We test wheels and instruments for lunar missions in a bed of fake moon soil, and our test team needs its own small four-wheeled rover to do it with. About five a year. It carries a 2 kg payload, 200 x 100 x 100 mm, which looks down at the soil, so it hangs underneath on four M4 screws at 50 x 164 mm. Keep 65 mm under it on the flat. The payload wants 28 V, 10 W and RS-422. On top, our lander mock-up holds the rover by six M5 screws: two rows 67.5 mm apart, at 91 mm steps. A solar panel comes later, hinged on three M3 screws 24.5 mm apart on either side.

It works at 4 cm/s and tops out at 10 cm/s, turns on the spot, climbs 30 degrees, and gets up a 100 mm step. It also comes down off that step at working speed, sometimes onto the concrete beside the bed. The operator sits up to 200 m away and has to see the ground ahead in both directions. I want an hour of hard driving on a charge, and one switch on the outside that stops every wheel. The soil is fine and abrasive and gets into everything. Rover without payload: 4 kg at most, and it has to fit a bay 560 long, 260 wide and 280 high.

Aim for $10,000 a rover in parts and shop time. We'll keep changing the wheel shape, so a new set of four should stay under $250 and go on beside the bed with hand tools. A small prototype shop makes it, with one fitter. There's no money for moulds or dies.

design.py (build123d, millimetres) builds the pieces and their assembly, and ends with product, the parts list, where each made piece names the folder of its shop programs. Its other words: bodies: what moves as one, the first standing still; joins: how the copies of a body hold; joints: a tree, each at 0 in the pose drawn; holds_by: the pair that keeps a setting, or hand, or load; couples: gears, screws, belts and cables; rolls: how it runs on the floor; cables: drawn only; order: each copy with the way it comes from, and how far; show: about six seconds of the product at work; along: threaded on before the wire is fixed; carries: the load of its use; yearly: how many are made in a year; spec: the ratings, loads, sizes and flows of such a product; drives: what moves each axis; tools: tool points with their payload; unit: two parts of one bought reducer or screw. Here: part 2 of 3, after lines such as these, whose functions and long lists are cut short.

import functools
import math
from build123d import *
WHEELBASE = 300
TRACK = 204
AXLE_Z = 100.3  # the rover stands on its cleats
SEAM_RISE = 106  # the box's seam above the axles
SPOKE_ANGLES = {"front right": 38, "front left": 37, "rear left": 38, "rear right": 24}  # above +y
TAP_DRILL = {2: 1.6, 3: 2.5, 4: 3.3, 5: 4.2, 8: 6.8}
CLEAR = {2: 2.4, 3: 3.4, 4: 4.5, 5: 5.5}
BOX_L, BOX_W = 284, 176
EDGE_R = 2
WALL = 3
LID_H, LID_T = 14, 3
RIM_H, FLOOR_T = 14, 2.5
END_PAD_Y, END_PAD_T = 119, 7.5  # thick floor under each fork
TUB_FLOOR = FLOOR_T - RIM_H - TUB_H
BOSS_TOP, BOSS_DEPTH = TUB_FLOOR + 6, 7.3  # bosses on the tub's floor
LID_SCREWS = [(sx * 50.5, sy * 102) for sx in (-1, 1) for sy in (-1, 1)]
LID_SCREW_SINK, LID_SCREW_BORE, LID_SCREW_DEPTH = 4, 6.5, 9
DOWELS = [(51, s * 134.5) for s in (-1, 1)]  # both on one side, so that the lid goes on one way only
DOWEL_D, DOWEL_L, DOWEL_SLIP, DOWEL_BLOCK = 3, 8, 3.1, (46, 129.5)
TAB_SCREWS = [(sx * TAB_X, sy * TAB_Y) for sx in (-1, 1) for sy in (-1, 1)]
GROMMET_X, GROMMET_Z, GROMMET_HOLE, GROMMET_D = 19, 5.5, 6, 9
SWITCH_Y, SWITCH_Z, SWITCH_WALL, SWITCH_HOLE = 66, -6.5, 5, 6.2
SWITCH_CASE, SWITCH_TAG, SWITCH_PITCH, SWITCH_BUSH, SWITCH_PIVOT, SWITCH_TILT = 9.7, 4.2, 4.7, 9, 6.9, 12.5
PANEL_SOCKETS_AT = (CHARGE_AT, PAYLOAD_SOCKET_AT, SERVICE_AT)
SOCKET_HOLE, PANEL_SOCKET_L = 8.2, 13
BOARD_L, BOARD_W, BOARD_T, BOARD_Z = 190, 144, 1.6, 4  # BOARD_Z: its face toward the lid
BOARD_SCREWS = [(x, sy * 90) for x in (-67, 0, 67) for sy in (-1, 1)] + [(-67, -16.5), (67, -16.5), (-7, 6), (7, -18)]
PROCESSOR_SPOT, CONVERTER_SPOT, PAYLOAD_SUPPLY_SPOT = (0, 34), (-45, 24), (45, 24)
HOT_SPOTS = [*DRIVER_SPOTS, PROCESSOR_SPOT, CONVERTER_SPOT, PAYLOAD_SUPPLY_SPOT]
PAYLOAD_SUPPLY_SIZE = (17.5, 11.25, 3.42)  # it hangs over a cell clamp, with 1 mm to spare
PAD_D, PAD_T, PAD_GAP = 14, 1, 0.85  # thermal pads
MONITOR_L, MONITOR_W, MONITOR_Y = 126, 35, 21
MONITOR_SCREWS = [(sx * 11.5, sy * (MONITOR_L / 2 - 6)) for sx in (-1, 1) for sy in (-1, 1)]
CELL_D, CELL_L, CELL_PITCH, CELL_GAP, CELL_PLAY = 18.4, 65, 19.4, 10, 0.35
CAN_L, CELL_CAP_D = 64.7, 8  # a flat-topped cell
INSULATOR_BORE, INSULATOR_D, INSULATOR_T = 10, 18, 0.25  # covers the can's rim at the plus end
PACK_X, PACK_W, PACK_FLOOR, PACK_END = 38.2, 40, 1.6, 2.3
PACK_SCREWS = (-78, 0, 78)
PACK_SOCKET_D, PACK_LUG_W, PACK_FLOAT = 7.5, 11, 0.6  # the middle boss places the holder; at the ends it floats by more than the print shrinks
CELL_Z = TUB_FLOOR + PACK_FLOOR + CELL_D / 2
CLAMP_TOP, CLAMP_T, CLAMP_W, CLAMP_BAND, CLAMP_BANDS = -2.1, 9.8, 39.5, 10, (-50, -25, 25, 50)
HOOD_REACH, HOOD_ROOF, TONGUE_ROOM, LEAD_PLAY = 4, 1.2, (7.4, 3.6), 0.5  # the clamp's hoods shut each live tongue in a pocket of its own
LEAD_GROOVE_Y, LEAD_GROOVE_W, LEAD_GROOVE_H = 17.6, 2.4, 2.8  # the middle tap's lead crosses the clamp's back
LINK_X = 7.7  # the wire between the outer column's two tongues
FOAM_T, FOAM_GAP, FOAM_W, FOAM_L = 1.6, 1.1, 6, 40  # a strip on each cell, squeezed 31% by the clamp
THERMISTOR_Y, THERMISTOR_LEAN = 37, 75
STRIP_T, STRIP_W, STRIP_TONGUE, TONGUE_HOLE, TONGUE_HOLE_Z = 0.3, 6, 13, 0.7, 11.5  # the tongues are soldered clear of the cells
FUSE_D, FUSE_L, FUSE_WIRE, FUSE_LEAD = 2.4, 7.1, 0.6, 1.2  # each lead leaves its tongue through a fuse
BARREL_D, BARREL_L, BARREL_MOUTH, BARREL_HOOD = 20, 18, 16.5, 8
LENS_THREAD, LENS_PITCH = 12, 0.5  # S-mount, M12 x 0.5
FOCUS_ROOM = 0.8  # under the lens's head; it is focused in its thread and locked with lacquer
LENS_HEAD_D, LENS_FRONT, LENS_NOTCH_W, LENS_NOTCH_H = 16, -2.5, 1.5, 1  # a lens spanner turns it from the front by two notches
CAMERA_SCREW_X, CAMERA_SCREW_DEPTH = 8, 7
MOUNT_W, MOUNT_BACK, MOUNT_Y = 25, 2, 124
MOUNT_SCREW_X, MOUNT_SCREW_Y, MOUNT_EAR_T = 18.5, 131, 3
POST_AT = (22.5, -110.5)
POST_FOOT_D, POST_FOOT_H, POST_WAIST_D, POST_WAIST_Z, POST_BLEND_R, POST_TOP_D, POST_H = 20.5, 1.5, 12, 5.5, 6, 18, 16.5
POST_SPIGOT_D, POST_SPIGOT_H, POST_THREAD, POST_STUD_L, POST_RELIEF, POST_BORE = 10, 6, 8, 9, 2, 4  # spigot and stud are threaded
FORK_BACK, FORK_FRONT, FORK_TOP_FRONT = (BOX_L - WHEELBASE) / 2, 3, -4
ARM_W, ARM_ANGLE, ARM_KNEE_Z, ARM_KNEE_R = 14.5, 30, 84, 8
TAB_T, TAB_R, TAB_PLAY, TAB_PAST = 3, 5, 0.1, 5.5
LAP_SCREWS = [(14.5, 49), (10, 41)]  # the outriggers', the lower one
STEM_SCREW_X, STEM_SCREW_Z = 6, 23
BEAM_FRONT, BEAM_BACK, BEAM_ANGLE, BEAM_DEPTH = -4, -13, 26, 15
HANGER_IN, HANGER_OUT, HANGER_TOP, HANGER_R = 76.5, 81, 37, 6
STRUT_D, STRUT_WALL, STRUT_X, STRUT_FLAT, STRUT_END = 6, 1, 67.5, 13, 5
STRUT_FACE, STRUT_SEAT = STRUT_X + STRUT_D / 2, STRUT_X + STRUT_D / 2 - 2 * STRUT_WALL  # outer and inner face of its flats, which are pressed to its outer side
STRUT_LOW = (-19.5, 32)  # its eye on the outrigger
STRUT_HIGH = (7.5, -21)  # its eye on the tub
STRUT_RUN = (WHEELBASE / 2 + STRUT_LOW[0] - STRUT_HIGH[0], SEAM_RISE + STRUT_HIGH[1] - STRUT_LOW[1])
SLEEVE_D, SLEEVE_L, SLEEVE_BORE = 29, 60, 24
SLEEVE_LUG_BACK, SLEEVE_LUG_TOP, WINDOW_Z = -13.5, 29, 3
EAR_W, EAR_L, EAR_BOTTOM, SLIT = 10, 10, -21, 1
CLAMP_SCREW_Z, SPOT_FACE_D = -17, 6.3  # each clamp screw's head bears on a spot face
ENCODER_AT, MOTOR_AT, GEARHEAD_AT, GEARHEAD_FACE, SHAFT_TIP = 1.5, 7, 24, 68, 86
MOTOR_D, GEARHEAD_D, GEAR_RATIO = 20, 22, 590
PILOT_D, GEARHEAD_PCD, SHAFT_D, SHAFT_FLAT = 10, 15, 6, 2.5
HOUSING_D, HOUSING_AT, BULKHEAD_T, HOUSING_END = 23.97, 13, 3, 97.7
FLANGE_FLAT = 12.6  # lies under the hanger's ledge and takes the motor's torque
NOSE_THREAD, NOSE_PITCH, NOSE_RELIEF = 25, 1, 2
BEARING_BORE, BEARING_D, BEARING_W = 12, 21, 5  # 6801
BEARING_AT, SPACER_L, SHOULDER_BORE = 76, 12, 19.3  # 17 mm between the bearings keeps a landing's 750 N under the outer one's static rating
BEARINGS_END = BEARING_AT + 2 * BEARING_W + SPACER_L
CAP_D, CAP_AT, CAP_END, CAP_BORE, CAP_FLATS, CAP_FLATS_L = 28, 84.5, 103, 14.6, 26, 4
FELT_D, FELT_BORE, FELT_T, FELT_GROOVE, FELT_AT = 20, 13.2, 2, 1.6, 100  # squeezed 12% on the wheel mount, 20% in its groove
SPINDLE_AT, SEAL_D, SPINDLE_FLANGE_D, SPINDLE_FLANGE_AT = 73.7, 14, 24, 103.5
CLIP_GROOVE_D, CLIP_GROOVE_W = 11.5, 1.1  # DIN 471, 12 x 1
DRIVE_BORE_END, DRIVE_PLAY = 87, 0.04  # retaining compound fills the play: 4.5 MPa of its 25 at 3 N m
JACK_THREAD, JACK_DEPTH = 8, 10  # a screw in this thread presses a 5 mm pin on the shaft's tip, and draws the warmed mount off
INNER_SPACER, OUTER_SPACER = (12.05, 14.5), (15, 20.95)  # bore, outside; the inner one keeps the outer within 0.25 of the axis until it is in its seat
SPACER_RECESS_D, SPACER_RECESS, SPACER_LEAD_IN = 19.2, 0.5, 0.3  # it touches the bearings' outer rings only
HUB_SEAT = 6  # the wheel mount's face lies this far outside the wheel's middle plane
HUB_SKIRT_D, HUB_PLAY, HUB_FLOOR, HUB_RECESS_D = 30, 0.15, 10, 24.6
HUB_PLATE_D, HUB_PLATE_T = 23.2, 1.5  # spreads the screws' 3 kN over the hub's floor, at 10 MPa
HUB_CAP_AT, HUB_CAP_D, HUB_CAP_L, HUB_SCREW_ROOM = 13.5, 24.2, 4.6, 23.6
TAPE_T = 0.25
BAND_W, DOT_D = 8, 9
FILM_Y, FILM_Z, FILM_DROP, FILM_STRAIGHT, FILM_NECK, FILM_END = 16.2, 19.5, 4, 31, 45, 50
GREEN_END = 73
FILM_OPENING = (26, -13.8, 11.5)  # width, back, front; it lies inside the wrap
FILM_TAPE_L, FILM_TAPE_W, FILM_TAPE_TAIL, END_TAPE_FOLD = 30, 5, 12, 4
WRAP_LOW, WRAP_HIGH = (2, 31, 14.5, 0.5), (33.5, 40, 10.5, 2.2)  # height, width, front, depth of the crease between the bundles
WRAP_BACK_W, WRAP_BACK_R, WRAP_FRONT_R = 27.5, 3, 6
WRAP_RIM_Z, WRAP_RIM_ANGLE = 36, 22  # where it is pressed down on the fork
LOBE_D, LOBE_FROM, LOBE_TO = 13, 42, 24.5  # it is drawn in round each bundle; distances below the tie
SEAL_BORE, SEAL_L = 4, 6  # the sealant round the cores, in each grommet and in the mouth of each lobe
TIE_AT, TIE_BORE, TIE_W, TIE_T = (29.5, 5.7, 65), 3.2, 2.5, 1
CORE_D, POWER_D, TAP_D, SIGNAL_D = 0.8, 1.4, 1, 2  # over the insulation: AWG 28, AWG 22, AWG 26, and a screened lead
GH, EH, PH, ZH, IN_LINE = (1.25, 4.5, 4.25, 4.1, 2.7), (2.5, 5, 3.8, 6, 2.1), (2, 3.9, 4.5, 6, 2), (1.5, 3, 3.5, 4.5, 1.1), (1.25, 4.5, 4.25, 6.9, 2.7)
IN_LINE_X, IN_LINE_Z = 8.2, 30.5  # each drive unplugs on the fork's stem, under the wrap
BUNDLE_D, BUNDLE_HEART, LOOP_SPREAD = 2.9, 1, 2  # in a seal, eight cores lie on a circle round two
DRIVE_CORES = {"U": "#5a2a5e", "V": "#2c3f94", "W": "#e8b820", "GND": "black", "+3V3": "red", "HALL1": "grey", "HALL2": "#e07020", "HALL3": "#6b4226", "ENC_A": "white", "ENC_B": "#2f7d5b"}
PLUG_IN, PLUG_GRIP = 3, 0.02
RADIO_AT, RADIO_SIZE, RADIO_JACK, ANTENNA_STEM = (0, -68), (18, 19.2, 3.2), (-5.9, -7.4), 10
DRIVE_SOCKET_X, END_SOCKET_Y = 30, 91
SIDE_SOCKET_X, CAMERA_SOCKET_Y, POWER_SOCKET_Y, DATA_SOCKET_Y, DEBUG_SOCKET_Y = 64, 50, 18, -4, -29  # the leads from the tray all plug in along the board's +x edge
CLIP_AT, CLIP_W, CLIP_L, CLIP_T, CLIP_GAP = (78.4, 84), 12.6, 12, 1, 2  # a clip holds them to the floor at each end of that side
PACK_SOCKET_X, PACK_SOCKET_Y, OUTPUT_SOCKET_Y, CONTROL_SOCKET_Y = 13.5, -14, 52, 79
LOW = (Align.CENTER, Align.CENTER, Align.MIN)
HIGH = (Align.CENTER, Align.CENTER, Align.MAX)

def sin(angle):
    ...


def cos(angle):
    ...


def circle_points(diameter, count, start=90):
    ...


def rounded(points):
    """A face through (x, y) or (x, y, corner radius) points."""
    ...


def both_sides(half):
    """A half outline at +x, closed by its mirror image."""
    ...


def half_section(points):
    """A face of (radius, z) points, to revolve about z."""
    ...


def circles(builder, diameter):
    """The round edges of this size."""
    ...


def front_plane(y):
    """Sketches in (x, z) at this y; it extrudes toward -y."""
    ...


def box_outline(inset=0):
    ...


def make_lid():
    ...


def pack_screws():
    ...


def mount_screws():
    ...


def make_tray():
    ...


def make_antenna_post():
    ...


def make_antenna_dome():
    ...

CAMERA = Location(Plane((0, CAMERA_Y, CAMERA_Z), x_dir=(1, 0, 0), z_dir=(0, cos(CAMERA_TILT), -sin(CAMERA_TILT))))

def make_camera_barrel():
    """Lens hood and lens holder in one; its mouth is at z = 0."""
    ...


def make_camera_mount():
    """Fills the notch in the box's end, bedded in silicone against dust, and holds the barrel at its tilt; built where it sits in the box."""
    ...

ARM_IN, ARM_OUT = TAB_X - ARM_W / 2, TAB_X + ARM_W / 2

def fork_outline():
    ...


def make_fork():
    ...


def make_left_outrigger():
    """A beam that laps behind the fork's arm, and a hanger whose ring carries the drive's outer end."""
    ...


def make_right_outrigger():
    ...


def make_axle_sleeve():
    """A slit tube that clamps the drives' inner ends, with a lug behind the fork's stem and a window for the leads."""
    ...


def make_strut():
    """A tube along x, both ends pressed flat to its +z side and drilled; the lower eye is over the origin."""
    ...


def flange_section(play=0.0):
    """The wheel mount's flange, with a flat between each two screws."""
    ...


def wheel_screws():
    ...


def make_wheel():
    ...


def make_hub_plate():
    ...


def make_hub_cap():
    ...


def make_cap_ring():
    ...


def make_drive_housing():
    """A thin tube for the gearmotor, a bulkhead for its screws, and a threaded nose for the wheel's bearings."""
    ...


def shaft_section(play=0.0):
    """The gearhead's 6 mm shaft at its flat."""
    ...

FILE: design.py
def make_wheel_mount():
    """Runs in the two bearings; its D bore is bonded on the gearhead's shaft and takes the torque, and the flats of its flange give it to the wheel."""
    r, flange, groove, face = BEARING_BORE / 2, SPINDLE_FLANGE_D / 2, CLIP_GROOVE_D / 2, TRACK / 2 + HUB_SEAT
    with BuildPart() as mount:
        revolve(half_section([
            (0, SPINDLE_AT), (r - 0.3, SPINDLE_AT), (r, SPINDLE_AT + 0.3), (r, BEARING_AT - CLIP_GROOVE_W), (groove, BEARING_AT - CLIP_GROOVE_W), (groove, BEARING_AT),
            (r, BEARING_AT), (r, BEARINGS_END), (SEAL_D / 2 - 0.3, BEARINGS_END), (SEAL_D / 2, BEARINGS_END + 0.3), (SEAL_D / 2, SPINDLE_FLANGE_AT),
            (flange, SPINDLE_FLANGE_AT), (flange, face - 0.4), (flange - 0.4, face), (0, face)]), Axis.Z)
        with Locations((0, 0, face)):
            CounterBoreHole(TAP_DRILL[JACK_THREAD] / 2, JACK_THREAD / 2, JACK_DEPTH, face - DRIVE_BORE_END)
        extrude(shaft_section(DRIVE_PLAY), amount=DRIVE_BORE_END, mode=Mode.SUBTRACT)
        extrude(flange_section(), amount=face, dir=(0, 0, 1), mode=Mode.INTERSECT)
        with Locations(*[(x, y, face) for x, y in wheel_screws()]):
            Cylinder(3 / 2, face - SPINDLE_FLANGE_AT, align=HIGH, mode=Mode.SUBTRACT)
    return mount.part


def make_nose_cap():
    """Screws onto the housing, clamps the bearings' outer rings and holds the felt."""
    r, thread, bore, land = CAP_D / 2, NOSE_THREAD / 2, CAP_BORE / 2, SHOULDER_BORE / 2
    with BuildPart() as cap:
        revolve(half_section([
            (thread, CAP_AT), (r - 0.3, CAP_AT), (r, CAP_AT + 0.3), (r, CAP_END - 0.5), (r - 0.5, CAP_END), (bore, CAP_END),
            (bore, FELT_AT + FELT_GROOVE), (FELT_D / 2, FELT_AT + FELT_GROOVE), (FELT_D / 2, FELT_AT), (bore, FELT_AT), (bore, BEARINGS_END + 0.5),
            (land, BEARINGS_END + 0.5), (land, BEARINGS_END), (thread + 0.1, BEARINGS_END), (thread + 0.1, BEARINGS_END - NOSE_RELIEF),
            (thread, BEARINGS_END - NOSE_RELIEF)]), Axis.Z)
        with Locations(*[(0, side * (CAP_FLATS / 2 + 1), CAP_END) for side in (-1, 1)]):  # spanner flats
            Box(CAP_D, 2, CAP_FLATS_L, align=HIGH, mode=Mode.SUBTRACT)
    return cap.part


def ring(bore, outside, length):
    with BuildPart() as tube:
        Cylinder(outside / 2, length, align=LOW)
        Hole(bore / 2)
    return tube.part


def make_inner_spacer():
    return ring(*INNER_SPACER, SPACER_L)


def make_outer_spacer():
    (bore, r), recess = (d / 2 for d in OUTER_SPACER), SPACER_RECESS_D / 2
    end = [(bore, SPACER_RECESS), (recess, SPACER_RECESS), (recess, 0), (r - SPACER_LEAD_IN, 0), (r, SPACER_LEAD_IN)]
    with BuildPart() as spacer:
        revolve(half_section([*end, *[(x, SPACER_L - z) for x, z in reversed(end)]]), Axis.Z)
    return spacer.part


def make_felt_ring():
    return ring(FELT_BORE, FELT_D, FELT_T)


# ---- The bought gearmotor: gearhead, its output, motor, rotor and encoder
def make_gearhead():
    with BuildPart() as gearhead:
        revolve(half_section([(1.6, GEARHEAD_AT), (GEARHEAD_D / 2 - 0.4, GEARHEAD_AT), (GEARHEAD_D / 2, GEARHEAD_AT + 0.4), (GEARHEAD_D / 2, GEARHEAD_FACE - 0.5),
                              (GEARHEAD_D / 2 - 0.5, GEARHEAD_FACE), (PILOT_D / 2, GEARHEAD_FACE), (PILOT_D / 2, GEARHEAD_FACE + 2), (SHAFT_D / 2 + 0.02, GEARHEAD_FACE + 2),
                              (SHAFT_D / 2 + 0.02, GEARHEAD_FACE - 8), (9, GEARHEAD_FACE - 8), (9, GEARHEAD_AT + 2), (1.6, GEARHEAD_AT + 2)]), Axis.Z)
        with Locations(*[(x, y, GEARHEAD_FACE) for x, y in circle_points(GEARHEAD_PCD, 3)]):
            Cylinder(2 / 2, 4.5, align=HIGH, mode=Mode.SUBTRACT)
    return gearhead.part


def make_gearhead_output():
    with BuildPart() as output:
        revolve(half_section([(2.7, GEARHEAD_AT + 2.2), (8.8, GEARHEAD_AT + 2.2), (8.8, GEARHEAD_FACE - 8.05), (SHAFT_D / 2, GEARHEAD_FACE - 8.05),
                              (SHAFT_D / 2, SHAFT_TIP - 0.4), (SHAFT_D / 2 - 0.4, SHAFT_TIP), (0, SHAFT_TIP), (0, GEARHEAD_AT + 8), (2.7, GEARHEAD_AT + 8)]), Axis.Z)
        with Locations((0, SHAFT_FLAT, SHAFT_TIP)):
            Box(SHAFT_D, 1, SHAFT_TIP - SPINDLE_AT + 1, align=(Align.CENTER, Align.MIN, Align.MAX), mode=Mode.SUBTRACT)
    return output.part


def make_motor():
    with BuildPart() as motor:
        revolve(half_section([(1.02, MOTOR_AT), (MOTOR_D / 2, MOTOR_AT), (MOTOR_D / 2, GEARHEAD_AT), (1.02, GEARHEAD_AT), (1.02, GEARHEAD_AT - 3),
                              (5.8, GEARHEAD_AT - 3), (5.8, MOTOR_AT + 3), (1.02, MOTOR_AT + 3)]), Axis.Z)
    return motor.part


def make_rotor():
    """Encoder magnet, motor magnet and sun pinion on one shaft."""
    with BuildPart() as rotor:
        for diameter, start, end in ((2, MOTOR_AT - 1, GEARHEAD_AT + 3), (6, MOTOR_AT - 2.5, MOTOR_AT - 0.5), (11, MOTOR_AT + 3.05, GEARHEAD_AT - 3.05),
                                     (5, GEARHEAD_AT + 2.5, GEARHEAD_AT + 7.5)):
            with Locations((0, 0, start)):
                Cylinder(diameter / 2, end - start, align=LOW)
    return rotor.part


def make_encoder():
    with BuildPart() as encoder:
        revolve(half_section([(0, ENCODER_AT), (MOTOR_D / 2 - 0.6, ENCODER_AT), (MOTOR_D / 2, ENCODER_AT + 0.6), (MOTOR_D / 2, MOTOR_AT), (4, MOTOR_AT),
                              (4, MOTOR_AT - 3), (0, MOTOR_AT - 3)]), Axis.Z)
    return encoder.part


def make_bearing_inner():
    with BuildPart() as inner:
        add(ring(BEARING_BORE, 14.9, BEARING_W))
        chamfer(circles(inner, BEARING_BORE), 0.3)
    return inner.part


def make_bearing_outer():
    with BuildPart() as outer:
        revolve(half_section([(7.5, 0.3), (9.4, 0.3), (9.4, 0), (BEARING_D / 2 - 0.3, 0), (BEARING_D / 2, 0.3), (BEARING_D / 2, BEARING_W - 0.3),
                              (BEARING_D / 2 - 0.3, BEARING_W), (9.4, BEARING_W), (9.4, BEARING_W - 0.3), (7.5, BEARING_W - 0.3)]), Axis.Z)
    return outer.part


def make_circlip():
    inner, lug, gap = CLIP_GROOVE_D / 2, 3.3, 3.3
    with BuildPart() as clip:
        with BuildSketch():
            with Locations((0, 0.35)):
                Circle(inner + 1.45)
            with Locations((0, -0.6 * inner)):
                Rectangle(gap + 6.8, inner + lug, align=(Align.CENTER, Align.MAX))
            Circle(inner + lug, mode=Mode.INTERSECT)
            Circle(inner, mode=Mode.SUBTRACT)
            Rectangle(gap, inner + 2 * lug, align=(Align.CENTER, Align.MAX), mode=Mode.SUBTRACT)
            with Locations((-3.35, -6.5), (3.35, -6.5)):
                Circle(0.85, mode=Mode.SUBTRACT)
        extrude(amount=1)
    return clip.part


# ================================================================ Cell packs, about the middle of a pack at the cells' axes
PACK_BASE = TUB_FLOOR - CELL_Z
PACK_POST = CLAMP_TOP - CLAMP_T - CELL_Z
CELL_NEAR, CELL_FAR = CELL_GAP / 2, CELL_GAP / 2 + CELL_L


def cell_rooms(lift):
    """The four cells with their tabs and their play, lifted by so much."""
    with BuildPart(mode=Mode.PRIVATE) as rooms:
        with Locations((0, 0, lift)), GridLocations(CELL_PITCH, CELL_GAP + CELL_L, 2, 2):
            Cylinder(CELL_D / 2 + CELL_PLAY, CELL_L + 2 * (STRIP_T + CELL_PLAY), rotation=(90, 0, 0))
    return rooms.part


def pack_slot(y, width):
    """A hole for the pack's screw at y: round in the middle, a slot at the ends."""
    with BuildSketch(mode=Mode.PRIVATE) as slot:
        with Locations((0, y)):
            SlotOverall(width + 2 * PACK_FLOAT, width, rotation=90) if y else Circle(width / 2)
    return slot.sketch


def make_cell_holder():
    room, boss = CELL_L + 2 * (STRIP_T + CELL_PLAY), BOSS_TOP - CELL_Z + 0.2
    with BuildPart() as holder:
        with BuildSketch(Plane.XY.offset(PACK_BASE)):
            RectangleRounded(PACK_W, 2 * (CELL_FAR + STRIP_T + CELL_PLAY + PACK_END), 2)
            SlotCenterToCenter(2 * (PACK_SCREWS[-1] + PACK_FLOAT), PACK_LUG_W, rotation=90)
        extrude(amount=PACK_POST - PACK_BASE)
        with Locations(*[(0, side * (CELL_NEAR + CELL_L / 2), -3.5) for side in (-1, 1)]):  # low troughs between the end walls
            Box(PACK_W, room, CELL_D, align=LOW, mode=Mode.SUBTRACT)
        add(cell_rooms(CELL_PLAY), mode=Mode.SUBTRACT)  # the cells lie on the troughs' floors
        for y in PACK_SCREWS:  # each screw's hole ends in a socket for the tray's boss, under a sloping roof
            socket, hole = Pos(0, 0, boss) * pack_slot(y, PACK_SOCKET_D), Pos(0, 0, boss + 2) * pack_slot(y, CLEAR[3])
            extrude(socket, amount=boss - PACK_BASE, dir=(0, 0, -1), mode=Mode.SUBTRACT)
            loft([socket, hole], ruled=True, mode=Mode.SUBTRACT)
            extrude(hole, amount=CELL_D, dir=(0, 0, 1), mode=Mode.SUBTRACT)
    return holder.part


def make_cell_clamp():
    """Bands press the cells down, and hoods cover the tongues before any screw is driven; it goes on either way round."""
    top, roof = PACK_POST + CLAMP_T, CLAMP_T - HOOD_ROOF
    with BuildPart() as clamp:
        with BuildSketch(Plane.XY.offset(PACK_POST)):
            SlotCenterToCenter(2 * (PACK_SCREWS[-1] + PACK_FLOAT), PACK_LUG_W, rotation=90)
            with Locations(*[(0, y) for y in CLAMP_BANDS]):
                RectangleRounded(CLAMP_W, CLAMP_BAND, 1.5)
            RectangleRounded(CLAMP_W, CELL_GAP + 2 * HOOD_REACH, 1.5)
            with Locations((0, -CELL_FAR), (0, CELL_FAR)):
                RectangleRounded(CLAMP_W, 2 * HOOD_REACH, 1.5)
            add([pack_slot(y, CLEAR[3]) for y in PACK_SCREWS], mode=Mode.SUBTRACT)
        extrude(amount=CLAMP_T)
        add(cell_rooms(FOAM_GAP - CELL_PLAY), mode=Mode.SUBTRACT)
        with BuildSketch(Plane.XY.offset(PACK_POST)):  # a pocket for each tongue, and a slot for its fuse or the link
            for y, way in ((CELL_NEAR, 1), (CELL_FAR, -1)):
                with GridLocations(CELL_PITCH, 2 * y, 2, 2):
                    Rectangle(*TONGUE_ROOM)
                with GridLocations(CELL_PITCH, 2 * y + way * HOOD_REACH, 2, 2):
                    Rectangle(FUSE_D + 2 * LEAD_PLAY, HOOD_REACH + 1)
            with Locations((-LINK_X, 0), (LINK_X, 0)):
                Rectangle(POWER_D + 2 * LEAD_PLAY, CELL_GAP)
        extrude(amount=roof, mode=Mode.SUBTRACT)
        with Locations((0, -LEAD_GROOVE_Y, top), (0, LEAD_GROOVE_Y, top)):
            Box(CLAMP_W, LEAD_GROOVE_W, LEAD_GROOVE_H, align=HIGH, mode=Mode.SUBTRACT)
    return clamp.part


def make_cell_pad():
    """A strip of foam tape along the top of a cell whose axis is y."""
    with BuildPart() as pad:
        with BuildSketch(Plane.XZ):
            Circle(CELL_D / 2 + FOAM_T)
            Circle(CELL_D / 2, mode=Mode.SUBTRACT)
            Rectangle(FOAM_W, CELL_D, align=(Align.CENTER, Align.MIN), mode=Mode.INTERSECT)
        extrude(amount=FOAM_L / 2, both=True)
    return pad.part


def make_cell():
    with BuildPart() as cell:
        Cylinder(CELL_D / 2, CAN_L, align=LOW)
        chamfer(cell.edges().filter_by(GeomType.CIRCLE), 0.2)
        Cylinder(CELL_CAP_D / 2, CELL_L, align=LOW)
    return cell.part


def make_cell_insulator():
    return ring(INSULATOR_BORE, INSULATOR_D, INSULATOR_T)


def strip(outline):
    """A tab of this outline, with a hole in its tongue for a lead."""
    with BuildPart() as tab:
        extrude(rounded(outline), amount=STRIP_T, dir=(0, 0, 1))
        with Locations((0, TONGUE_HOLE_Z)):
            Hole(TONGUE_HOLE / 2)
    return tab.part


def make_terminal_tab():
    """A strip that is spot-welded to a cell's end, after its lead has been soldered into its tongue."""
    w = STRIP_W / 2
    return strip([(-w, -w, 1), (w, -w, 1), (w, STRIP_TONGUE, 1), (-w, STRIP_TONGUE, 1)])


def make_bridge_tab():
    """Joins two cells side by side; the tongue takes the balancing lead."""
    w, far = STRIP_W / 2, CELL_PITCH + STRIP_W / 2
    return strip([(-w, -w, 1), (far, -w, 1), (far, w, 1), (w, w, 1), (w, STRIP_TONGUE, 1), (-w, STRIP_TONGUE, 1)])


def make_fuse():
    """An axial fuse in a shrink sleeve; its tongue's face is at z = 0."""
    with BuildPart() as fuse:
        with Locations((0, 0, FUSE_LEAD)):
            Cylinder(FUSE_D / 2, FUSE_L, align=LOW)
        fillet(fuse.edges().filter_by(GeomType.CIRCLE), 0.6)
        with Locations((0, 0, -2 * STRIP_T)):
            Cylinder(FUSE_WIRE / 2, 2 * STRIP_T + FUSE_L + 2 * FUSE_LEAD, align=LOW)
    return fuse.part


def make_thermistor():
    """A coated bead, bedded on a cell whose axis is y."""
    with BuildPart() as bead:
        with Locations((0, 0, CELL_D / 2 + 0.4)):
            Box(4, 7, 2.4)
        fillet(bead.edges().group_by(Axis.Z)[-1], 0.8)
        Cylinder(CELL_D / 2, 10, rotation=(90, 0, 0), mode=Mode.SUBTRACT)
    return bead.part


# ================================================================ Boards and electrical parts
def make_main_board():
    """Its parts stand on the +z face; it hangs under the lid turned over about y."""
    with BuildPart() as board:
        with BuildSketch():
            RectangleRounded(BOARD_W, BOARD_L, 3)
            with Locations(*[(-x, y) for x, y in BOARD_SCREWS]):
                Circle(3.2 / 2, mode=Mode.SUBTRACT)
        extrude(amount=BOARD_T)
    return board.part


def make_monitor_board():
    with BuildPart() as board:
        with BuildSketch():
            RectangleRounded(MONITOR_W, MONITOR_L, 3)
            with Locations(*MONITOR_SCREWS):
                Circle(3.2 / 2, mode=Mode.SUBTRACT)
        extrude(amount=BOARD_T)
    return board.part


def make_thermal_pad():
    with BuildPart() as pad:
        Cylinder(PAD_D / 2, PAD_T, align=LOW)
    return pad.part


def plug_section(series, ways, grip=0):
    """A plug's nose, keyed by a rib on one side."""
    pitch, ends, thick, *_ = series
    w, t = (pitch * (ways - 1) + ends) / 2 - 0.6 + grip, thick / 2 - 0.6
    return rounded([(-w, -t), (w, -t), (w, t - 0.7), (1.2, t - 0.7), (1.2, t), (-1.2, t), (-1.2, t - 0.7), (-w, t - 0.7)])


def make_socket(series, ways):
    """A shrouded header, open toward +z."""
    pitch, ends, thick, length, _ = series
    with BuildPart() as socket:
        Box(pitch * (ways - 1) + ends, thick, length, align=LOW)
        extrude(Plane.XY.offset(length) * plug_section(series, ways), amount=PLUG_IN, dir=(0, 0, -1), mode=Mode.SUBTRACT)
    return socket.part


def make_plug(series, ways):
    pitch, ends, thick, length, proud = series
    with BuildPart() as plug:
        extrude(Plane.XY.offset(length) * plug_section(series, ways, PLUG_GRIP), amount=PLUG_IN, dir=(0, 0, -1))
        with Locations((0, 0, length)):
            Box(pitch * (ways - 1) + ends - 0.6, thick - 0.6, proud, align=LOW)
    return plug.part


def mated(series):
    """From a socket's foot to where the wires leave its plug."""
    return sum(series[3:])


def make_cable_clip():
    """A self-adhesive base, and an arm that presses flat leads down on it; they run along y."""
    half, under = CLIP_W / 2, CLIP_T + CLIP_GAP
    with BuildPart() as clip:
        Box(CLIP_W, CLIP_L, CLIP_T, align=LOW)
        arm = rounded([(half, 0), (half, under + CLIP_T, CLIP_T), (-half, under + CLIP_T, CLIP_T), (-half, 2 * CLIP_T), (CLIP_T - half, 2 * CLIP_T), (CLIP_T - half, under),
                       (half - CLIP_T, under), (half - CLIP_T, 0)])
        extrude(Plane.XZ * arm, amount=CLIP_L / 4, both=True)
    return clip.part


def make_radio():
    width, length, height = RADIO_SIZE
    with BuildPart() as radio:
        Box(width, length, 0.8, align=LOW)
        with Locations((0, 1.8)):
            Box(width - 2.2, length - 5.8, height, align=LOW)  # the shield can
        with Locations(RADIO_JACK):
            Cylinder(1, 2.4, align=LOW)  # U.FL socket
    return radio.part


def make_payload_supply():
    """The buck-boost module that holds the payload's supply at 28 V."""
    with BuildPart() as supply:
        Box(*PAYLOAD_SUPPLY_SIZE, align=LOW)
    return supply.part


def make_antenna():
    """A helical element on a sleeve that stands in the post's bore."""
    with BuildPart() as antenna:
        Cylinder(POST_BORE / 2 - 0.05, ANTENNA_STEM, align=HIGH)
        Cylinder(3.3, 4, align=LOW)
    return antenna.part


def make_lens_body():
    """In the barrel's coordinates; its front lip holds the glass."""
    head = LENS_HEAD_D / 2
    with BuildPart() as body:
        revolve(half_section([(4, 1 - BARREL_L), (LENS_THREAD / 2, 1 - BARREL_L), (LENS_THREAD / 2, FOCUS_ROOM - BARREL_HOOD), (head, FOCUS_ROOM - BARREL_HOOD),
                              (head, LENS_FRONT), (6, LENS_FRONT), (5, -3.6), (5.5, -3.6), (5.5, -6), (4.5, -6), (4.5, 2 - BARREL_L), (4, 2 - BARREL_L)]), Axis.Z)
        with Locations((0, 0, LENS_FRONT)):
            Box(LENS_HEAD_D + 1, LENS_NOTCH_W, LENS_NOTCH_H, align=HIGH, mode=Mode.SUBTRACT)
    return body.part


def make_lens_glass():
    """The elements as one."""
    with BuildPart() as glass:
        revolve(half_section([(0, 2 - BARREL_L), (4.5, 2 - BARREL_L), (4.5, -6), (5.5, -6), (5.5, -3.6), (5, -3.6), (2.5, -2.9, 10), (0, -2.9)]), Axis.Z)
    return glass.part


def make_camera_module():
    with BuildPart() as module:
        Box(21, 13, 1, align=HIGH)
        Box(6.5, 6.5, 1.5, align=LOW)  # image sensor
        Box(9, 4, 4, align=HIGH)  # its lead's header
        with Locations((-CAMERA_SCREW_X, 0), (CAMERA_SCREW_X, 0)):
            Hole(2.2 / 2)
    return module.part


def make_grommet():
    with BuildPart() as grommet:
        with Locations((0, 0, 0.75), (0, 0, -WALL - 0.75)):
            Cylinder(GROMMET_D / 2, 1.5)
        rims = circles(grommet, GROMMET_D).sort_by(Axis.Z)
        fillet([rims[0], rims[-1]], 0.6)
        Cylinder(GROMMET_HOLE / 2, WALL, align=HIGH)
        Hole(SEAL_BORE / 2)
    return grommet.part


def core_places():
    """The ten cores of a harness, where they pass a seal."""
    return sorted([*circle_points(BUNDLE_D, 8, 22.5), *circle_points(BUNDLE_HEART, 2, 0)], key=lambda p: (round(p[0], 2), p[1]))

def make_harness_seal():
    """Sealant that is run in round the cores: it keeps the dust out, and takes a pull on the harness."""
    with BuildPart() as seal:
        with BuildSketch():
            Circle(SEAL_BORE / 2)
            with Locations(*core_places()):
                Circle(CORE_D / 2, mode=Mode.SUBTRACT)
        extrude(amount=SEAL_L / 2, both=True)
    return seal.part


def make_switch():
    """Case, bush and terminals; the case's top is at z = 0."""
    with BuildPart() as switch:
        Box(13.2, 7.9, SWITCH_CASE, align=HIGH)
        Cylinder(3, SWITCH_BUSH, align=LOW)
        with Locations((0, 0, SWITCH_PIVOT - 2.2)):
            Cylinder(2.2, SWITCH_BUSH, align=LOW, mode=Mode.SUBTRACT)
        with Locations(*[(k * SWITCH_PITCH, 0, -SWITCH_CASE) for k in (-1, 0, 1)]):
            Box(0.8, 2, SWITCH_TAG, align=HIGH)
    return switch.part


def make_switch_lever():
    with BuildPart() as lever:
        with Locations((0, 0, SWITCH_PIVOT)):
            Sphere(2.16)
            Cone(1.1, 1.6, 11, align=LOW)
            with Locations((0, 0, 11)):
                Sphere(1.61)
    return lever.part


def make_switch_nut():
    """The hexagon nut of the switch's dust boot."""
    with BuildPart() as nut:
        with BuildSketch():
            RegularPolygon(5, 6, major_radius=False)
        extrude(amount=2.5)
        Cone(4.8, 4, SWITCH_BUSH - SWITCH_WALL, align=LOW)
        Hole(3)
    return nut.part


def make_panel_socket(bore):
    """A round socket with an M8 x 1 body; its flange stands on z = 0."""
    with BuildPart() as socket:
        Cylinder(5, 2, align=LOW)
        Cylinder(4, 8, align=HIGH)
        Cylinder(3.25, PANEL_SOCKET_L, align=HIGH)
        with Locations((0, 0, 2)):
            Cylinder(bore / 2, 9, align=HIGH, mode=Mode.SUBTRACT)
        with Locations((0, 0, -7)):
            Cylinder(bore / 2 - 1.8, 8, align=LOW)
    return socket.part


# ================================================================ Tapes, dust wraps and ties
def make_seam_band():
    """Tape over the seam, from fork to fork along the +x side."""
    with BuildPart() as band:
        with BuildSketch():
            add(box_outline(-TAPE_T))
            add(box_outline(), mode=Mode.SUBTRACT)
            with Locations((ARM_OUT + 0.2, 0)):
                Rectangle(BOX_W, 2 * BOX_L, align=(Align.MIN, Align.CENTER), mode=Mode.INTERSECT)
        extrude(amount=BAND_W / 2, both=True)
    return band.part


def make_switch_band():
    """The same along the -x side, cut round the switch's nut."""
    with BuildPart() as band:
        with Locations(Rot(0, 0, 180)):
            add(make_seam_band())
        with Locations((-BOX_W / 2, SWITCH_Y, SWITCH_Z)):
            Cylinder(6, 2, rotation=(0, 90, 0), mode=Mode.SUBTRACT)
    return band.part


def make_end_tape():
    """Tape over the box's end between the fork's arms, round camera and grommets, and folded over the lid's edge."""
    edge, barrel, end, top = ARM_IN - 0.2, BARREL_D / 2 + 0.5, BOX_L / 2, LID_H + TAPE_T
    fold = rounded([(end, -RIM_H), (end + TAPE_T, -RIM_H), (end + TAPE_T, top, EDGE_R + TAPE_T), (end - END_TAPE_FOLD, top), (end - END_TAPE_FOLD, LID_H), (end, LID_H, EDGE_R)])
    with BuildPart() as tape:
        with BuildSketch(front_plane(end + TAPE_T)):
            add(rounded(both_sides([(barrel, 6), (barrel, -9), (edge, -9), (edge, top)])))
            with Locations((-GROMMET_X, GROMMET_Z), (GROMMET_X, GROMMET_Z)):
                Circle(GROMMET_D / 2, mode=Mode.SUBTRACT)
        extrude(amount=END_TAPE_FOLD + TAPE_T, dir=(0, -1, 0))
        extrude(Plane.YZ * fold, amount=ARM_IN, both=True, mode=Mode.INTERSECT)
    return tape.part


def make_tape_dot():
    with BuildPart() as dot:
        Cylinder(DOT_D / 2, TAPE_T, align=LOW)
    return dot.part


def make_housing_tape():
    return ring(HOUSING_D, HOUSING_D + 2 * TAPE_T, GREEN_END - FILM_END)


def make_hanger_tape():
    """Polyimide tape on the hanger, above the gap to the wheel's hub."""
    with BuildPart() as tape:
        with BuildSketch():
            Circle(21)
            Circle(14.5, mode=Mode.SUBTRACT)
            add(rounded([(-7, FLANGE_FLAT + 0.5), (7, FLANGE_FLAT + 0.5), (6, 22), (-6, 22)]), mode=Mode.INTERSECT)
        extrude(amount=TAPE_T)
    return tape.part


@functools.cache
def film_body(grow):
    """The film's inside, grown by so much: oval over the sleeve and its ears, drawn in onto the housings."""
    r = HOUSING_D / 2 + grow
    with BuildPart(mode=Mode.PRIVATE) as body:
        for x in (-FILM_END, -FILM_NECK, -FILM_STRAIGHT, FILM_STRAIGHT, FILM_NECK, FILM_END):
            with BuildSketch(Plane.YZ.offset(x)):
                if abs(x) > FILM_STRAIGHT:
                    Circle(r)
                else:
                    with Locations((0, -FILM_DROP)):
                        Ellipse(FILM_Y + grow, FILM_Z + grow)
        loft(ruled=True)
    return body.part


def make_axle_film():
    width, back, front = FILM_OPENING
    with BuildPart() as film:
        add(film_body(TAPE_T))
        add(film_body(0), mode=Mode.SUBTRACT)
        with Locations((0, (back + front) / 2, WINDOW_Z + 1)):  # open round the fork's stem and the leads
            Box(width, front - back, FILM_Z, align=LOW, mode=Mode.SUBTRACT)
    return film.part


def make_film_tape():
    """A strip of polyimide tape that closes the film, and a short one across it."""
    half, w = FILM_TAPE_L / 2, FILM_TAPE_W / 2
    with BuildPart() as tape:
        with BuildSketch(Plane.YZ):
            with Locations((0, -FILM_DROP)):
                Ellipse(FILM_Y + 2 * TAPE_T, FILM_Z + 2 * TAPE_T)
                Ellipse(FILM_Y + TAPE_T, FILM_Z + TAPE_T, mode=Mode.SUBTRACT)
        extrude(amount=half, both=True)
        tee = rounded(both_sides([(w, -FILM_TAPE_TAIL), (w, -1 - w), (half, -1 - w), (half, w - 1)]))
        extrude(Plane.XZ * tee, amount=2 * FILM_Y, dir=(0, 1, 0), mode=Mode.INTERSECT)
    return tape.part


def harness_place(below):
    """Across the +x harness, where it runs straight along the arm, so far below its tie."""
    way = Vector(sin(ARM_ANGLE), 0, cos(ARM_ANGLE))
    return Plane(Vector(TIE_AT) - way * below, x_dir=(cos(ARM_ANGLE), 0, -sin(ARM_ANGLE)), z_dir=way)


def wrap_section(grow, width, back, front, crease, back_r, front_r):
    back, front, front_r = back - grow, front + grow, front_r + grow
    return rounded(both_sides([(WRAP_BACK_W / 2 + grow, back, back_r + grow), (width / 2 + grow, front, front_r), (width / 5, front, front_r), (0, front - crease, front_r)]))


def wrap_body(grow):
    """The wrap's inside, grown by so much: from the film up round the stem and the plugs, down onto the fork, and a lobe round each bundle."""
    rim = Plane((0, BEAM_FRONT, WRAP_RIM_Z + grow), x_dir=(1, 0, 0), z_dir=(0, -sin(WRAP_RIM_ANGLE), cos(WRAP_RIM_ANGLE)))
    back, mouth, root = SLEEVE_LUG_BACK - BUTTON_HEADS[3][1], SEAL_BORE / 2 + grow, LOBE_D / 2 + grow
    lobe = half_section([(0, -LOBE_FROM - grow), (root - 2, -LOBE_FROM - grow), (root, 2 - LOBE_FROM, 3), (mouth, -LOBE_TO, 3), (mouth, SEAL_L - LOBE_TO), (0, SEAL_L - LOBE_TO)])
    with BuildPart(mode=Mode.PRIVATE) as body:
        sections = [Pos(0, 0, z + grow) * wrap_section(grow, width, back, front, crease, WRAP_BACK_R, WRAP_FRONT_R) for z, width, front, crease in (WRAP_LOW, WRAP_HIGH)]
        sections.append(rim * wrap_section(grow, WRAP_BACK_W + 4, FORK_BACK - BEAM_FRONT + 0.3, FORK_FRONT - BEAM_FRONT, 0.3, 0.5, 0.5))
        loft(sections, ruled=True)
        with BuildPart(mode=Mode.PRIVATE) as cone:
            revolve(lobe, Axis.Z)
        placed = harness_place(0) * cone.part
        add([placed, placed.mirror(Plane.YZ)])
    return body.part


def make_stem_wrap():
    """Tape wound round the fork's stem and the leads, and stuck down all round on film, fork and bundles, so that no dust gets to the plugs and motors."""
    with BuildPart() as wrap:
        add(wrap_body(TAPE_T))
        add(wrap_body(0), mode=Mode.SUBTRACT)
        add(film_body(TAPE_T), mode=Mode.SUBTRACT)
        extrude(front_plane(FORK_FRONT) * fork_outline(), amount=FORK_FRONT - FORK_BACK, dir=(0, -1, 0), mode=Mode.SUBTRACT)
    return wrap.part


def make_tie():
    with BuildPart() as tie:
        with BuildSketch():
            Circle(TIE_BORE / 2 + TIE_T)
            Circle(TIE_BORE / 2, mode=Mode.SUBTRACT)
        extrude(amount=TIE_W / 2, both=True)
        with Locations((0, TIE_BORE / 2 + 0.3, 0)):
            Box(5, 3.6, 4.7, align=(Align.CENTER, Align.MIN, Align.CENTER))
    return tie.part


# ================================================================ Standard fasteners
CAP_HEADS = {2: (3.8, 1.5), 3: (5.5, 2.5)}  # ISO 4762: head, key
BUTTON_HEADS = {3: (5.7, 1.65, 2), 5: (9.5, 2.75, 3)}  # ISO 7380: head, height, key


def screw(d, length, head, key):
    """A shank below z = 0, under a head of this half section, with a hexagon socket."""
    top = head[-1][1]
    with BuildPart() as part:
        revolve(half_section([(0, -length), (0.38 * d, -length), (d / 2, 0.12 * d - length), (d / 2, 0), *head, (0, top)]), Axis.Z)
        with BuildSketch(Plane.XY.offset(top)):
            RegularPolygon(key / 2, 6, major_radius=False)
        extrude(amount=-0.58 * top, mode=Mode.SUBTRACT)
    return part.part


def make_cap_screw(d, length):
    head, key = CAP_HEADS[d]
    return screw(d, length, [(head / 2, 0), (head / 2, 0.9 * d), (head / 2 - 0.1 * d, d)], key)


def make_button_screw(d, length):
    head, height, key = BUTTON_HEADS[d]
    return screw(d, length, [(head / 2, 0), (head / 2, 0.15 * height), (0.4 * head, 0.72 * height, 0.45 * head), (0.23 * head, height)], key)


def make_thin_nut():
    with BuildPart() as nut:
        with BuildSketch():
            RegularPolygon(13 / 2, 6, major_radius=False)
        extrude(amount=4)
        revolve(half_section([(4, 0), (6.5, 0), (7.6, 0.8), (7.6, 3.2), (6.5, 4), (4, 4)]), Axis.Z, mode=Mode.INTERSECT)
    return nut.part


def make_dowel():
    with BuildPart() as dowel:
        Cylinder(DOWEL_D / 2, DOWEL_L, align=LOW)
        chamfer(dowel.edges().filter_by(GeomType.CIRCLE), 0.3)
    return dowel.part


# ================================================================ Places
def facing(at, z_dir, x_dir):
    return Location(Plane(at, x_dir=x_dir, z_dir=z_dir))


SIDES = (-1, 1)
TURNS = [Rot(0, 0, 180), Rot(0, 0, 0)]  # front, rear
FLIP = Rot(180, 0, 0)
BOX = Pos(0, 0, AXLE_Z + SEAM_RISE)
BOX_ENDS = [BOX * turn for turn in TURNS]
ENDS = [turn * Pos(0, WHEELBASE / 2, AXLE_Z) for turn in TURNS]
CORNERS = dict(zip(SPOKE_ANGLES, [(-1, -1), (1, -1), (1, 1), (-1, 1)]))  # side, end
DRIVES = [facing((0, end * WHEELBASE / 2, AXLE_Z), (side, 0, 0), (0, side, 0)) for side, end in CORNERS.values()]
SPINDLES = [drive * Rot(0, 0, 90 + side * (angle - 90)) for drive, (side, _), angle in zip(DRIVES, CORNERS.values(), SPOKE_ANGLES.values())]
BEARING_PLACES = (BEARING_AT, BEARING_AT + BEARING_W + SPACER_L)
PACKS = [BOX * turn * Pos(PACK_X, 0, CELL_Z) for turn in TURNS]
MAIN_BOARD = BOX * Pos(0, 0, BOARD_Z) * Rot(0, 180, 0)
MONITOR = BOX * Pos(0, MONITOR_Y, BOSS_TOP)
PARTS_Z = BOARD_Z - BOARD_T  # the main board's parts hang below this
SWITCH = BOX * facing((SWITCH_WALL - BOX_W / 2, SWITCH_Y, SWITCH_Z), (-1, 0, 0), (0, 1, 0))
PANEL_SOCKETS = [BOX * Pos(x, y, -RIM_H) * FLIP for x, y in PANEL_SOCKETS_AT]


def edge_socket(x):
    """A side-entry socket under the main board's end, open outward."""
    return facing((x, END_SOCKET_Y - GH[3] / 2, PARTS_Z - GH[2] / 2), (0, 1, 0), (1, 0, 0))


def side_socket(y):
    """An upright socket that hangs under the main board's +x edge."""
    return BOX * facing((SIDE_SOCKET_X, y, PARTS_Z), (0, 0, -1), (0, 1, 0))


DRIVE_SOCKETS = [end * edge_socket(side * DRIVE_SOCKET_X) for end in BOX_ENDS for side in SIDES]
SIGNAL_SOCKETS = [side_socket(end * CAMERA_SOCKET_Y) for end in SIDES]
POWER_SOCKETS = [side_socket(POWER_SOCKET_Y), MONITOR * Pos(0, OUTPUT_SOCKET_Y - MONITOR_Y, BOARD_T)]
CONTROL_SOCKET = MONITOR * Pos(0, CONTROL_SOCKET_Y - MONITOR_Y, BOARD_T)
PACK_SOCKETS = [MONITOR * Pos(side * PACK_SOCKET_X, PACK_SOCKET_Y - MONITOR_Y, BOARD_T) * Rot(0, 0, 90) for side in SIDES]
LEAD_SOCKETS = [end * Pos(side * IN_LINE_X, FORK_FRONT + IN_LINE[2] / 2, IN_LINE_Z) * FLIP * TURNS[side > 0] for end in ENDS for side in SIDES]  # way 1 toward the middle
RADIO = MAIN_BOARD * Pos(*RADIO_AT, BOARD_T)


def strut_place(side):
    return facing((side * STRUT_X, *STRUT_LOW), (side, 0, 0), (0, -STRUT_RUN[0], STRUT_RUN[1]))


def cell_place(column, row):
    """The outer column's cells point toward +y, the inner column's toward -y: four in series."""
    middle = row * (CELL_NEAR + CELL_L / 2)
    return facing((column * CELL_PITCH / 2, middle - column * CELL_L / 2, 0), (0, column, 0), (1, 0, 0))


def tab_place(column, y):
    """An upright tab whose face toward -y lies at y."""
    return facing((column * CELL_PITCH / 2, y + STRIP_T, 0), (0, -1, 0), (1, 0, 0))


def fuse_place(column, row, far=False):
    """In the tongue at a cell's near or far end; it lies along over that cell."""
    return facing((column * CELL_PITCH / 2, row * (CELL_FAR if far else CELL_NEAR), TONGUE_HOLE_Z), (0, -row if far else row, 0), (1, 0, 0))


def on_side(side, plane):
    """A plane across the +x harness, or its mirror image, as a place."""
    at, way, across = (Vector(side * v.X, v.Y, v.Z) for v in (plane.origin, plane.z_dir, plane.x_dir))
    return facing(at, way, side * across)


PACK_FUSES = [fuse_place(-1, row) for row in SIDES]
TAP_FUSES = [*[fuse_place(-1, row, far=True) for row in SIDES], fuse_place(1, 1)]
LOBE_SEAL = harness_place(LOBE_TO - SEAL_L / 2)
GROMMET_SEAL = Plane((GROMMET_X, FORK_BACK - WALL / 2, SEAM_RISE + GROMMET_Z), x_dir=(1, 0, 0), z_dir=(0, -1, 0))


if __name__ == "__main__":
    fork, left_outrigger, right_outrigger, sleeve, strut = make_fork(), make_left_outrigger(), make_right_outrigger(), make_axle_sleeve(), make_strut()
    housing, wheel_mount, nose_cap, felt_ring = make_drive_housing(), make_wheel_mount(), make_nose_cap(), make_felt_ring()
    inner_spacer, outer_spacer, bearing_inner, bearing_outer, circlip = make_inner_spacer(), make_outer_spacer(), make_bearing_inner(), make_bearing_outer(), make_circlip()
    gearhead, gearhead_output, motor, rotor, encoder = make_gearhead(), make_gearhead_output(), make_motor(), make_rotor(), make_encoder()
    wheel, hub_plate, hub_cap, cap_ring = make_wheel(), make_hub_plate(), make_hub_cap(), make_cap_ring()
    cell_pad, insulator, fuse, clip, seal = make_cell_pad(), make_cell_insulator(), make_fuse(), make_cable_clip(), make_harness_seal()
    lead_socket, lead_plug = make_socket(IN_LINE, len(DRIVE_CORES)), make_plug(IN_LINE, len(DRIVE_CORES))
    barrel, camera_mount, camera_module = make_camera_barrel(), make_camera_mount(), make_camera_module()
    lens_body, lens_glass = make_lens_body(), make_lens_glass()
    cell, cell_holder, cell_clamp, terminal_tab, bridge_tab, thermistor = make_cell(), make_cell_holder(), make_cell_clamp(), make_terminal_tab(), make_bridge_tab(), make_thermistor()
    drive_socket, signal_socket, power_socket, pack_socket = make_socket(GH, len(DRIVE_CORES)), make_socket(GH, 6), make_socket(EH, 4), make_socket(EH, 7)
    drive_plug, signal_plug, power_plug, pack_plug = make_plug(GH, len(DRIVE_CORES)), make_plug(GH, 6), make_plug(EH, 4), make_plug(EH, 7)
    thermal_pad, grommet, dowel, thin_nut, tie = make_thermal_pad(), make_grommet(), make_dowel(), make_thin_nut(), make_tie()
    end_tape, tape_dot, housing_tape, hanger_tape = make_end_tape(), make_tape_dot(), make_housing_tape(), make_hanger_tape()
    axle_film, film_tape, stem_wrap = make_axle_film(), make_film_tape(), make_stem_wrap()
    m2x6, m2x8, m3x10, m3x16 = make_cap_screw(2, 6), make_cap_screw(2, 8), make_cap_screw(3, 10), make_cap_screw(3, 16)
    m3x6, m3x8, m3x10_button, m3x12, m3x25, m5x10 = (make_button_screw(*size) for size in ((3, 6), (3, 8), (3, 10), (3, 12), (3, 25), (5, 10)))
    assembly = Compound(children=[
        BOX * make_tray(),  # Tray-1
        BOX * make_lid(),  # Lid-1
        *[BOX * Pos(x, y, -DOWEL_L / 2) * dowel for x, y in DOWELS],  # Dowel
        *[BOX * Pos(x, y, LID_H - LID_SCREW_SINK) * m3x16 for x, y in LID_SCREWS],  # Lid screw
        *[BOX * Pos(x, y, LID_H) * tape_dot for x, y in LID_SCREWS],  # Tape dot
        BOX * make_seam_band(),  # Seam band-1
        BOX * make_switch_band(),  # Switch side band-1
        *[end * end_tape for end in BOX_ENDS],  # End tape
        *[end * facing((side * GROMMET_X, BOX_L / 2, GROMMET_Z), (0, 1, 0), (1, 0, 0)) * grommet for end in BOX_ENDS for side in SIDES],  # Grommet
        BOX * Pos(*POST_AT, LID_H) * make_antenna_post(),  # Antenna post-1
        BOX * Pos(*POST_AT, LID_H + POST_H) * make_antenna_dome(),  # Antenna dome-1
        BOX * Pos(*POST_AT, LID_H + POST_H + POST_SPIGOT_H) * make_antenna(),  # Antenna-1
        BOX * Pos(*POST_AT, LID_H - LID_T) * FLIP * thin_nut,  # Thin nut-1
        *[socket * Pos(0, 0, -FLOOR_T) * FLIP * thin_nut for socket in PANEL_SOCKETS],  # Thin nut
        PANEL_SOCKETS[0] * make_panel_socket(5.7),  # Charge socket-1
        PANEL_SOCKETS[1] * make_panel_socket(5.4),  # Payload socket-1
        PANEL_SOCKETS[2] * make_panel_socket(5.4),  # Service socket-1
        SWITCH * make_switch(),  # Main switch-1
        SWITCH * make_switch_lever(),  # Switch lever-1
        SWITCH * Pos(0, 0, SWITCH_WALL) * make_switch_nut(),  # Switch nut-1
        MAIN_BOARD * make_main_board(),  # Main board-1
        RADIO * make_radio(),  # Radio module-1
        BOX * Pos(*PAYLOAD_SUPPLY_SPOT, PARTS_Z) * FLIP * make_payload_supply(),  # Payload supply-1
        *[BOX * Pos(x, y, BOARD_Z) * thermal_pad for x, y in HOT_SPOTS],  # Thermal pad
        *[BOX * Pos(x, y, PARTS_Z) * FLIP * m3x8 for x, y in BOARD_SCREWS],  # Board screw
        MONITOR * make_monitor_board(),  # Monitor board-1
        *[MONITOR * Pos(x, y, BOARD_T) * m3x6 for x, y in MONITOR_SCREWS],  # Monitor screw
        *[place * drive_socket for place in DRIVE_SOCKETS],  # Drive socket
        *[place * drive_plug for place in DRIVE_SOCKETS],  # Drive plug
        *[place * signal_socket for place in SIGNAL_SOCKETS],  # Signal socket
        *[place * signal_plug for place in SIGNAL_SOCKETS],  # Signal plug
        side_socket(DATA_SOCKET_Y) * make_socket(ZH, 7),  # Data socket-1
        side_socket(DATA_SOCKET_Y) * make_plug(ZH, 7),  # Data plug-1
        side_socket(DEBUG_SOCKET_Y) * make_socket(ZH, 8),  # Debug socket-1
        side_socket(DEBUG_SOCKET_Y) * make_plug(ZH, 8),  # Debug plug-1
        CONTROL_SOCKET * make_socket(PH, 5),  # Control socket-1
        CONTROL_SOCKET * make_plug(PH, 5),  # Control plug-1
        *[place * power_socket for place in POWER_SOCKETS],  # Power socket
        *[place * power_plug for place in POWER_SOCKETS],  # Power plug
        *[place * pack_socket for place in PACK_SOCKETS],  # Pack socket
        *[place * pack_plug for place in PACK_SOCKETS],  # Pack plug
        *[place * lead_socket for place in LEAD_SOCKETS],  # Lead socket
        *[place * lead_plug for place in LEAD_SOCKETS],  # Lead plug
        *[BOX * Pos(CLIP_AT[0], end * CLIP_AT[1], FLOOR_T - RIM_H) * clip for end in SIDES],  # Cable clip
        *[pack * cell_holder for pack in PACKS],  # Cell holder
        *[pack * cell_clamp for pack in PACKS],  # Cell clamp
        *[pack * cell_place(column, row) * cell for pack in PACKS for row in SIDES for column in SIDES],  # Cell
        *[pack * cell_place(column, row) * Pos(0, 0, CAN_L) * insulator for pack in PACKS for row in SIDES for column in SIDES],  # Cell insulator
        *[pack * Pos(column * CELL_PITCH / 2, row * (CELL_NEAR + CELL_L / 2)) * cell_pad for pack in PACKS for row in SIDES for column in SIDES],  # Cell pad
        *[pack * tab_place(column, y) * terminal_tab for pack in PACKS for y in (-CELL_NEAR, CELL_NEAR - STRIP_T) for column in SIDES],  # Terminal tab
        *[pack * tab_place(-1, y) * bridge_tab for pack in PACKS for y in (-CELL_FAR - STRIP_T, CELL_FAR)],  # Bridge tab
        *[pack * place * fuse for pack in PACKS for place in PACK_FUSES],  # Pack fuse
        *[pack * place * fuse for pack in PACKS for place in TAP_FUSES],  # Tap fuse
        *[pack * Pos(-CELL_PITCH / 2, THERMISTOR_Y) * Rot(0, -THERMISTOR_LEAN, 0) * thermistor for pack in PACKS],  # Thermistor
        *[BOX * Pos(x, y, CLAMP_TOP) * m3x25 for x, y in pack_screws()],  # Pack screw
        *[end * camera_mount for end in BOX_ENDS],  # Camera mount
        *[end * CAMERA * barrel for end in BOX_ENDS],  # Camera barrel
        *[end * CAMERA * lens_body for end in BOX_ENDS],  # Lens body
        *[end * CAMERA * lens_glass for end in BOX_ENDS],  # Lens glass
        *[end * CAMERA * Pos(0, 0, -BARREL_L - MOUNT_BACK) * camera_module for end in BOX_ENDS],  # Camera module
        *[end * CAMERA * Pos(side * CAMERA_SCREW_X, 0, -BARREL_L - MOUNT_BACK - 1) * FLIP * m2x8 for end in BOX_ENDS for side in SIDES],  # Camera screw
        *[BOX * Pos(x, y, END_PAD_T - RIM_H + MOUNT_EAR_T) * m3x8 for x, y in mount_screws()],  # Mount screw
        *[end * fork for end in ENDS],  # Fork
        *[end * left_outrigger for end in ENDS],  # Left outrigger
        *[end * right_outrigger for end in ENDS],  # Right outrigger
        *[end * sleeve for end in ENDS],  # Axle sleeve
        *[BOX * Pos(x, y, LID_H + TAB_T) * m5x10 for x, y in TAB_SCREWS],  # Tab screw
        *[BOX * Pos(x, y, -RIM_H - TAB_PLAY - TAB_T) * FLIP * m5x10 for x, y in TAB_SCREWS],  # Tab screw
        *[end * facing((side * x, BEAM_BACK, z), (0, -1, 0), (1, 0, 0)) * m3x12 for end in ENDS for side in SIDES for x, z in LAP_SCREWS],  # Lap screw
        *[end * facing((side * STEM_SCREW_X, SLEEVE_LUG_BACK, STEM_SCREW_Z), (0, -1, 0), (1, 0, 0)) * m3x12 for end in ENDS for side in SIDES],  # Stem screw
        *[end * facing((side * (SLEEVE_L - EAR_L) / 2, EAR_W / 2, CLAMP_SCREW_Z), (0, 1, 0), (1, 0, 0)) * m3x10 for end in ENDS for side in SIDES],  # Clamp screw
        *[end * strut_place(side) * strut for end in ENDS for side in SIDES],  # Strut
        *[end * facing((side * STRUT_SEAT, *STRUT_LOW), (-side, 0, 0), (0, 1, 0)) * m3x8 for end in ENDS for side in SIDES],  # Strut screw
        *[end * facing((side * STRUT_FACE, *STRUT_HIGH), (side, 0, 0), (0, 1, 0)) * m3x8 for end in BOX_ENDS for side in SIDES],  # Strut screw
        *[drive * housing for drive in DRIVES],  # Drive housing
        *[drive * gearhead for drive in DRIVES],  # Gearhead
        *[spindle * gearhead_output for spindle in SPINDLES],  # Gearhead output
        *[drive * motor for drive in DRIVES],  # Motor
        *[drive * rotor for drive in DRIVES],  # Motor rotor
        *[drive * encoder for drive in DRIVES],  # Encoder
        *[drive * Pos(x, y, GEARHEAD_FACE + BULKHEAD_T) * m2x6 for drive in DRIVES for x, y in circle_points(GEARHEAD_PCD, 3)],  # Gearhead screw
        *[drive * Pos(0, 0, z) * bearing_outer for drive in DRIVES for z in BEARING_PLACES],  # Bearing outer ring
        *[drive * Pos(0, 0, z) * bearing_inner for drive in DRIVES for z in BEARING_PLACES],  # Bearing inner ring
        *[drive * Pos(0, 0, BEARING_AT + BEARING_W) * outer_spacer for drive in DRIVES],  # Outer spacer
        *[drive * Pos(0, 0, BEARING_AT + BEARING_W) * inner_spacer for drive in DRIVES],  # Inner spacer
        *[drive * Pos(0, 0, BEARING_AT - 1) * circlip for drive in DRIVES],  # Circlip
        *[drive * nose_cap for drive in DRIVES],  # Nose cap
        *[drive * Pos(0, 0, FELT_AT - (FELT_T - FELT_GROOVE) / 2) * felt_ring for drive in DRIVES],  # Felt ring
        *[spindle * wheel_mount for spindle in SPINDLES],  # Wheel mount
        *[spindle * Pos(0, 0, TRACK / 2) * wheel for spindle in SPINDLES],  # Wheel
        *[spindle * Pos(0, 0, TRACK / 2 + HUB_FLOOR) * hub_plate for spindle in SPINDLES],  # Hub plate
        *[spindle * Pos(x, y, TRACK / 2 + HUB_FLOOR + HUB_PLATE_T) * m3x10_button for spindle in SPINDLES for x, y in wheel_screws()],  # Wheel screw
        *[spindle * Pos(0, 0, TRACK / 2 + HUB_CAP_AT) * hub_cap for spindle in SPINDLES],  # Hub cap
        *[spindle * Pos(0, 0, TRACK / 2 + HUB_CAP_AT + HUB_CAP_L / 2) * cap_ring for spindle in SPINDLES],  # Cap ring
        *[drive * Pos(0, 0, FILM_END) * housing_tape for drive in DRIVES],  # Housing tape
        *[drive * Pos(0, 0, HANGER_OUT) * hanger_tape for drive in DRIVES],  # Hanger tape
        *[end * axle_film for end in ENDS],  # Axle film
        *[end * film_tape for end in ENDS],  # Film tape
        *[end * stem_wrap for end in ENDS],  # Stem wrap
        *[end * on_side(side, harness_place(0)) * tie for end in ENDS for side in SIDES],  # Cable tie
        *[end * on_side(side, plane) * seal for plane in (GROMMET_SEAL, LOBE_SEAL) for end in ENDS for side in SIDES],  # Harness seal
    ])
